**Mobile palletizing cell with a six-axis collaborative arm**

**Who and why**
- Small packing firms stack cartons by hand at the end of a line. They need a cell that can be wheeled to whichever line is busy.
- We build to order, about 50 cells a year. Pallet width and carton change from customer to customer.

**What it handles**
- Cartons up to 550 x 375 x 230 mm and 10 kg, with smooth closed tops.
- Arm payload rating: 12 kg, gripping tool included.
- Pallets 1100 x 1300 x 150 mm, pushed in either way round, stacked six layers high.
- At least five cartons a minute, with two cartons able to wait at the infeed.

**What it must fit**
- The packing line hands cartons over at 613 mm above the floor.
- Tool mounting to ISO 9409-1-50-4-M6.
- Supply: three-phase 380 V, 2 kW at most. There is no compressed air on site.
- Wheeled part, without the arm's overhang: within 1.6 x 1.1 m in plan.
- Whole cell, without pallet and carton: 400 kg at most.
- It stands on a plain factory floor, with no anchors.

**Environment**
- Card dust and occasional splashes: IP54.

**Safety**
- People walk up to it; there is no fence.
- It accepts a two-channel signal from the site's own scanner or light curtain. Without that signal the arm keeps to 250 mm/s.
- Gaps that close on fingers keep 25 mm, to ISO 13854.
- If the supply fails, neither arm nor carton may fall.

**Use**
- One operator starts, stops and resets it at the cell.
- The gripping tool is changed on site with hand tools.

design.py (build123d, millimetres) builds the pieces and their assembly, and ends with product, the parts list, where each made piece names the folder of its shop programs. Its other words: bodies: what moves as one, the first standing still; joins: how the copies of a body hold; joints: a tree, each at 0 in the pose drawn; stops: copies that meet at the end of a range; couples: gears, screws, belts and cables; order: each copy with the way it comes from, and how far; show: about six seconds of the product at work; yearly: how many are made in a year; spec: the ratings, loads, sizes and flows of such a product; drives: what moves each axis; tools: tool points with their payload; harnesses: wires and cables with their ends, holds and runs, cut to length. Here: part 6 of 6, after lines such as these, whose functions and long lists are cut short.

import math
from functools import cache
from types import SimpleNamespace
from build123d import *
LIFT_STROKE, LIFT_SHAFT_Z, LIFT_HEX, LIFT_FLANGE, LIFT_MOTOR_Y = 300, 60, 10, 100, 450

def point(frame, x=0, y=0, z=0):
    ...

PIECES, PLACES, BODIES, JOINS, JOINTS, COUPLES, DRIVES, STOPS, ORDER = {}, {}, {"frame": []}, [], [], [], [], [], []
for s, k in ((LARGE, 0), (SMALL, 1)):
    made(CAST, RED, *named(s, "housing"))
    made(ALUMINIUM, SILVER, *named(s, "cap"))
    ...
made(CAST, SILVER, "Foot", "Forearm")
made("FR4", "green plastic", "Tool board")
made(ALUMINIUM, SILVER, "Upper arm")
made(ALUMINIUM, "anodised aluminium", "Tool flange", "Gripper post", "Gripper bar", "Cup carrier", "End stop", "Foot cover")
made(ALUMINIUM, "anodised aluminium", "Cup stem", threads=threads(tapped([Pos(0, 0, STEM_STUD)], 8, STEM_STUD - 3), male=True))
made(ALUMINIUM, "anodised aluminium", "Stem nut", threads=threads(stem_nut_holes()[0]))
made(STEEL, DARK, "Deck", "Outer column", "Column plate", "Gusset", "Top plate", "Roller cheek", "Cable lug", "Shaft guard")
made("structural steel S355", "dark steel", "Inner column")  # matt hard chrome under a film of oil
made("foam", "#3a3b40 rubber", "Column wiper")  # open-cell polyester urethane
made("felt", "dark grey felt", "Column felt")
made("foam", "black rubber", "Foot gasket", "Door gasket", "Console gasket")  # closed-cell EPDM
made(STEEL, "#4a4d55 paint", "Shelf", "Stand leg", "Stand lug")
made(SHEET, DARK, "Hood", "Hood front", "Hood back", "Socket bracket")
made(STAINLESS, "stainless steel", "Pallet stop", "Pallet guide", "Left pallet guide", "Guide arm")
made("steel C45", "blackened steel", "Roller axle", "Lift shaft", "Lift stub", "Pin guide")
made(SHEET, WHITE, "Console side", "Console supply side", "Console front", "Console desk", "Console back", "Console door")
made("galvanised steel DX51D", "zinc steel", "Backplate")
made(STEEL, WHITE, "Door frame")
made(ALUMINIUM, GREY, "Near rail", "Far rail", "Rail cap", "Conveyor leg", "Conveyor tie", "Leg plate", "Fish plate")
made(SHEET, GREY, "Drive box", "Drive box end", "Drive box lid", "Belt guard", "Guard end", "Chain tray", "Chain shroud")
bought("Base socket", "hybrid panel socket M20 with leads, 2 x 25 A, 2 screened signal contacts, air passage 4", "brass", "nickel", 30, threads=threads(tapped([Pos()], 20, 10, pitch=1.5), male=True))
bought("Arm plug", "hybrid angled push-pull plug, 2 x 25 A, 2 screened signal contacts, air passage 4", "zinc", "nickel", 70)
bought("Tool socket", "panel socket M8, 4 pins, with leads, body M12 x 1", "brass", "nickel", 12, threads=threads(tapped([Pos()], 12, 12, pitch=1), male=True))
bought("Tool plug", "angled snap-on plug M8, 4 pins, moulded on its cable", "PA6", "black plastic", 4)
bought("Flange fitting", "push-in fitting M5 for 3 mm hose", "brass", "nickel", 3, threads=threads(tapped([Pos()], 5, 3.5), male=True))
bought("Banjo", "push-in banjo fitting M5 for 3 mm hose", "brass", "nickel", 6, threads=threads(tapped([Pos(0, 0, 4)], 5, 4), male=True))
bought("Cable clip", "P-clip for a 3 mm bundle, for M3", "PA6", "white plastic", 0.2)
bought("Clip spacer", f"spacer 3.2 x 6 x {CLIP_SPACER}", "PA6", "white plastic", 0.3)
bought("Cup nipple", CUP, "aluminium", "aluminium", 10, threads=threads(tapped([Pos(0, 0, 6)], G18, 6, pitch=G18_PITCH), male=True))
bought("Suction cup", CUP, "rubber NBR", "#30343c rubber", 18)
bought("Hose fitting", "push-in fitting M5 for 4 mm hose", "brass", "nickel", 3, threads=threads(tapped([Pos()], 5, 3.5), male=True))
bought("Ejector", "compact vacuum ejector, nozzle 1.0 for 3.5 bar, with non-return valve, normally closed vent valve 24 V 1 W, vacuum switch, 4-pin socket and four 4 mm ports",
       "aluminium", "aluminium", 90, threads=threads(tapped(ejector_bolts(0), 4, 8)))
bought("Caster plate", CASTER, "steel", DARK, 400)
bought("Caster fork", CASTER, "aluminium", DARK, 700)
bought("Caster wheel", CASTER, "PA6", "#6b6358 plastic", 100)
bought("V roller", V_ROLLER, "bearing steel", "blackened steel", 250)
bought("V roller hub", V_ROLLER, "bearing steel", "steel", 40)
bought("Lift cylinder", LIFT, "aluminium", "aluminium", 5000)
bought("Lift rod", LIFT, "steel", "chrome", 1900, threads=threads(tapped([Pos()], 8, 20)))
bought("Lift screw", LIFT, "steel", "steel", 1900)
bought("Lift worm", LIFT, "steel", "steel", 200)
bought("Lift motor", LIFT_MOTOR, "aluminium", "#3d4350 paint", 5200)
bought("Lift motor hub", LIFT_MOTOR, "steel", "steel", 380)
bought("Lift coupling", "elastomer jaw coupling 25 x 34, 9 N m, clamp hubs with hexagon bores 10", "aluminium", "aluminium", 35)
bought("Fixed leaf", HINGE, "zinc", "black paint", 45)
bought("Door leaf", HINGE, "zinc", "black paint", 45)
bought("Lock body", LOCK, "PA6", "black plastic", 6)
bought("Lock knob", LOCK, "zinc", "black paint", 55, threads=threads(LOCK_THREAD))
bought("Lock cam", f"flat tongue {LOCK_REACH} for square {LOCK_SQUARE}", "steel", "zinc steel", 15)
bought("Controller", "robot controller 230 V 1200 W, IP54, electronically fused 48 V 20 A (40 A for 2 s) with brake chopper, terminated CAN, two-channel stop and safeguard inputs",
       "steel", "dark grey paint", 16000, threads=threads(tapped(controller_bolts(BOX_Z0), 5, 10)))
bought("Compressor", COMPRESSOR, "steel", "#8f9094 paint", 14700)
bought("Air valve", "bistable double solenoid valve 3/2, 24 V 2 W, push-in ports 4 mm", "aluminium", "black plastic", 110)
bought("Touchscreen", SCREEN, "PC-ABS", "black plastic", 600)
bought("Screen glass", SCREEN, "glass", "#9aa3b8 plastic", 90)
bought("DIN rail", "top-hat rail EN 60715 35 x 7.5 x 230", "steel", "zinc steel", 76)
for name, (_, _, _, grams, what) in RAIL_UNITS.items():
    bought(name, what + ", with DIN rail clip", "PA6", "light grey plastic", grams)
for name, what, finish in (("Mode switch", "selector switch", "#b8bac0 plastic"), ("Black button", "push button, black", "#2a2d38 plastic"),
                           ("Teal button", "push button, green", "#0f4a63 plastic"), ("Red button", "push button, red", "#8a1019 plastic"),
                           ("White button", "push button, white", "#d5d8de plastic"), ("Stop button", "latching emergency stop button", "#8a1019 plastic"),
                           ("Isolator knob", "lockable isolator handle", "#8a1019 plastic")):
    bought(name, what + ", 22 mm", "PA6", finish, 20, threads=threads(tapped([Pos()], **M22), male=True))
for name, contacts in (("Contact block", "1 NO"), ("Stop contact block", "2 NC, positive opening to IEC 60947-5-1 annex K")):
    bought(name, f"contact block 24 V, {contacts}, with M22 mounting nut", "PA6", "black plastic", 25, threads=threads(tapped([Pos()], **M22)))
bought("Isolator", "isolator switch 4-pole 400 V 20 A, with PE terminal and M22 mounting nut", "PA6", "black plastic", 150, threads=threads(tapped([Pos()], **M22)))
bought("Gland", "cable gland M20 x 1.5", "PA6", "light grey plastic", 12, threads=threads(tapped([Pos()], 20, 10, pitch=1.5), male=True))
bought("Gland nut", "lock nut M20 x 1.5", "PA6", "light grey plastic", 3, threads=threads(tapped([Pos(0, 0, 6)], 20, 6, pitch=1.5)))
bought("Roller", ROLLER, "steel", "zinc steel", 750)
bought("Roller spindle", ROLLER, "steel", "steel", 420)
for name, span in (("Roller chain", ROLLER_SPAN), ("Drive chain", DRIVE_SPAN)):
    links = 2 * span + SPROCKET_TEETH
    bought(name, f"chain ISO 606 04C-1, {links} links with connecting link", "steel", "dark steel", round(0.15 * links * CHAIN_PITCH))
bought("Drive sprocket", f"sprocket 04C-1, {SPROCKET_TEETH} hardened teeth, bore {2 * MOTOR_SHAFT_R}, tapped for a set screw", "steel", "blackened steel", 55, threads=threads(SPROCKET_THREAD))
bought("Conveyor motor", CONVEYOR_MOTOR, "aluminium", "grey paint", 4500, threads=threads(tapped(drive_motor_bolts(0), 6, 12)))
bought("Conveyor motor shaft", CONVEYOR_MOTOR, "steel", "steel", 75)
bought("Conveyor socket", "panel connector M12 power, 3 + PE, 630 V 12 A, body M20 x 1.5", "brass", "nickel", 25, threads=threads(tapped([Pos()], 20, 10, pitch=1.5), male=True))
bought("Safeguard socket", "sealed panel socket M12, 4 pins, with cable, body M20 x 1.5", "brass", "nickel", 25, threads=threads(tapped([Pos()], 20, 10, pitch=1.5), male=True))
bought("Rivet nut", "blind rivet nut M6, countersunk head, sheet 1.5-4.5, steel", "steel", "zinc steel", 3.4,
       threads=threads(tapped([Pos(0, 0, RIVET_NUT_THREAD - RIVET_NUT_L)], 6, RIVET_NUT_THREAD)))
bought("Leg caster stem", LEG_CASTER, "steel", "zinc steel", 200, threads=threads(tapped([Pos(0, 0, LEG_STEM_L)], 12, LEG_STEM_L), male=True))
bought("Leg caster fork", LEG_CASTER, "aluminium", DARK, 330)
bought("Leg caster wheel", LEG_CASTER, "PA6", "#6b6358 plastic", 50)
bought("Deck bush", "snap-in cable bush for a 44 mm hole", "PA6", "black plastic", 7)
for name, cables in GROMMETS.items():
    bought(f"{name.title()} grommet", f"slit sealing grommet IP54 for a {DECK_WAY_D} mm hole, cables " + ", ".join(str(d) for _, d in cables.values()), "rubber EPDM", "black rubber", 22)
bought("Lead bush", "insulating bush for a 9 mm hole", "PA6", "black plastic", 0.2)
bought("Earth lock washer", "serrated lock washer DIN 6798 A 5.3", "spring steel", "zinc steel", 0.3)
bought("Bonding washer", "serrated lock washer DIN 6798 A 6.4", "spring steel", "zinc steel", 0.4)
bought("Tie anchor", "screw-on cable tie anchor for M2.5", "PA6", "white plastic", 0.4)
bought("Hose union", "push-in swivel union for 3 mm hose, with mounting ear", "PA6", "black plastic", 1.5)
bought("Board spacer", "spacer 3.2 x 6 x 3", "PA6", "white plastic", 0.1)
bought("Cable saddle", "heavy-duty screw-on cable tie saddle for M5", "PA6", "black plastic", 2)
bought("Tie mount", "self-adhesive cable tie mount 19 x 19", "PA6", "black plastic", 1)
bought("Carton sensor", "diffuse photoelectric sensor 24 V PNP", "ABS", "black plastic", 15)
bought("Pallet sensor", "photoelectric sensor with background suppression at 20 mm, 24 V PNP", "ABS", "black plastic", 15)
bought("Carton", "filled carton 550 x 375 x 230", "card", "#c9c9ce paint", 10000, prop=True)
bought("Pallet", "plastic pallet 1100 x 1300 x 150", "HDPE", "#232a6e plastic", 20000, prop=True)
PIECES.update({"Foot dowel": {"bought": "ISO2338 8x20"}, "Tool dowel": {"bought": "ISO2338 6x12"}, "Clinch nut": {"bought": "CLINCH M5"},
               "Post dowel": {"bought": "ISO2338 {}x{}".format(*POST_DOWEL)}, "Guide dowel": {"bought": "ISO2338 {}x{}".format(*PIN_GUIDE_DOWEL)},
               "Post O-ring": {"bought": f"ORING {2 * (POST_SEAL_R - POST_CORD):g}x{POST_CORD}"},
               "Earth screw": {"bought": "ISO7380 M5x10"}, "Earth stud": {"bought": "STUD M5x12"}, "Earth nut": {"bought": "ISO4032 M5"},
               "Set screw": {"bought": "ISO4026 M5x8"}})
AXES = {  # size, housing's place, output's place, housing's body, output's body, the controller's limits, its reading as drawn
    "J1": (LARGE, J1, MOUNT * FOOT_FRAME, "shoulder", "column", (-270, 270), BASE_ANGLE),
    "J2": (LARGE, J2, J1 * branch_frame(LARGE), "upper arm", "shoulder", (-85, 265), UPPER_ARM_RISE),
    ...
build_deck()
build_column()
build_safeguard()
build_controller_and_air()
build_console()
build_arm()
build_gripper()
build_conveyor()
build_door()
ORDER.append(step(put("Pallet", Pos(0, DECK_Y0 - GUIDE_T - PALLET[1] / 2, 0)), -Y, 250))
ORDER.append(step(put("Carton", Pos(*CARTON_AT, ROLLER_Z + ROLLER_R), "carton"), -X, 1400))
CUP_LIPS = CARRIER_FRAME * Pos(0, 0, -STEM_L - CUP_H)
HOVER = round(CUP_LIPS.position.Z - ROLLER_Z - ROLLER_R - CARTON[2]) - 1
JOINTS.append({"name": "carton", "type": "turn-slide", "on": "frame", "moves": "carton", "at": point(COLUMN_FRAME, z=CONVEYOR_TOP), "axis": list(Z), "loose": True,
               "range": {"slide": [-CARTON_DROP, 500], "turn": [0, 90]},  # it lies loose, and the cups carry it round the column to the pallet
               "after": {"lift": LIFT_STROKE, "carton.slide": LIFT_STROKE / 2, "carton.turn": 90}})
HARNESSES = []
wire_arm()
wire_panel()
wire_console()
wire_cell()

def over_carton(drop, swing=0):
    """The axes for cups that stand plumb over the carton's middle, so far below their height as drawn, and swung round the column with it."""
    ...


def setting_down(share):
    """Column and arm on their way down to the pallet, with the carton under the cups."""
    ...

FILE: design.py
product = {
    "name": "Mobile cobot palletizing cell",
    "yearly": 50,
    "pieces": PIECES,
    "bodies": BODIES,
    "joins": JOINS,
    "joints": JOINTS,
    "stops": STOPS,
    "couples": COUPLES,
    "drives": DRIVES,
    "tools": [{"on": "Cup carrier-1", "at": point(CUP_LIPS), "payload_kg": 12}],  # with the hand; a 10 kg carton is moved at 1.7 m/s2 at most, where the cups hold twice over
    "harnesses": HARNESSES,
    "order": ORDER,
    "spec": {"grams": 400000, "volts": 380, "watts": 2000, "ip": 54, "mates": [["Tool flange-1", "PCD 50"]],  # the hood is vented, and the controller under it has a sealed case of its own
             "flows": [{"of": "air", "bar": 0.6, "in": point(cup, z=-10), "out": point(port, z=10), "bore": 2}  # suction, from each cup to its hose
                       for cup, port in zip(PLACES["Cup nipple"], PLACES["Hose fitting"])]},
    "show": [
        {"move": over_carton(0), "seconds": 1},
        {"move": over_carton(HOVER), "seconds": 0.4},
        {"move": {"lift": LIFT_STROKE / 2, "carton.slide": LIFT_STROKE / 2}, "seconds": 0.9},
        {"move": {**over_carton(HOVER, 90), "carton.turn": 90, "conveyor": 720}, "seconds": 1.5},
        *[{"move": setting_down(k / 8), "seconds": 0.2, "steady": True} for k in range(1, 9)],
        {"move": over_carton(0, 90), "seconds": 0.8},
        {"move": {"J1": 30, "J2": 0, "J3": 0, "J4": 25, "J5": 30, "J6": 0, "conveyor": 1440}, "seconds": 0.9},
        {"move": dict.fromkeys(AXES, 0), "seconds": 0.9},
    ],
}
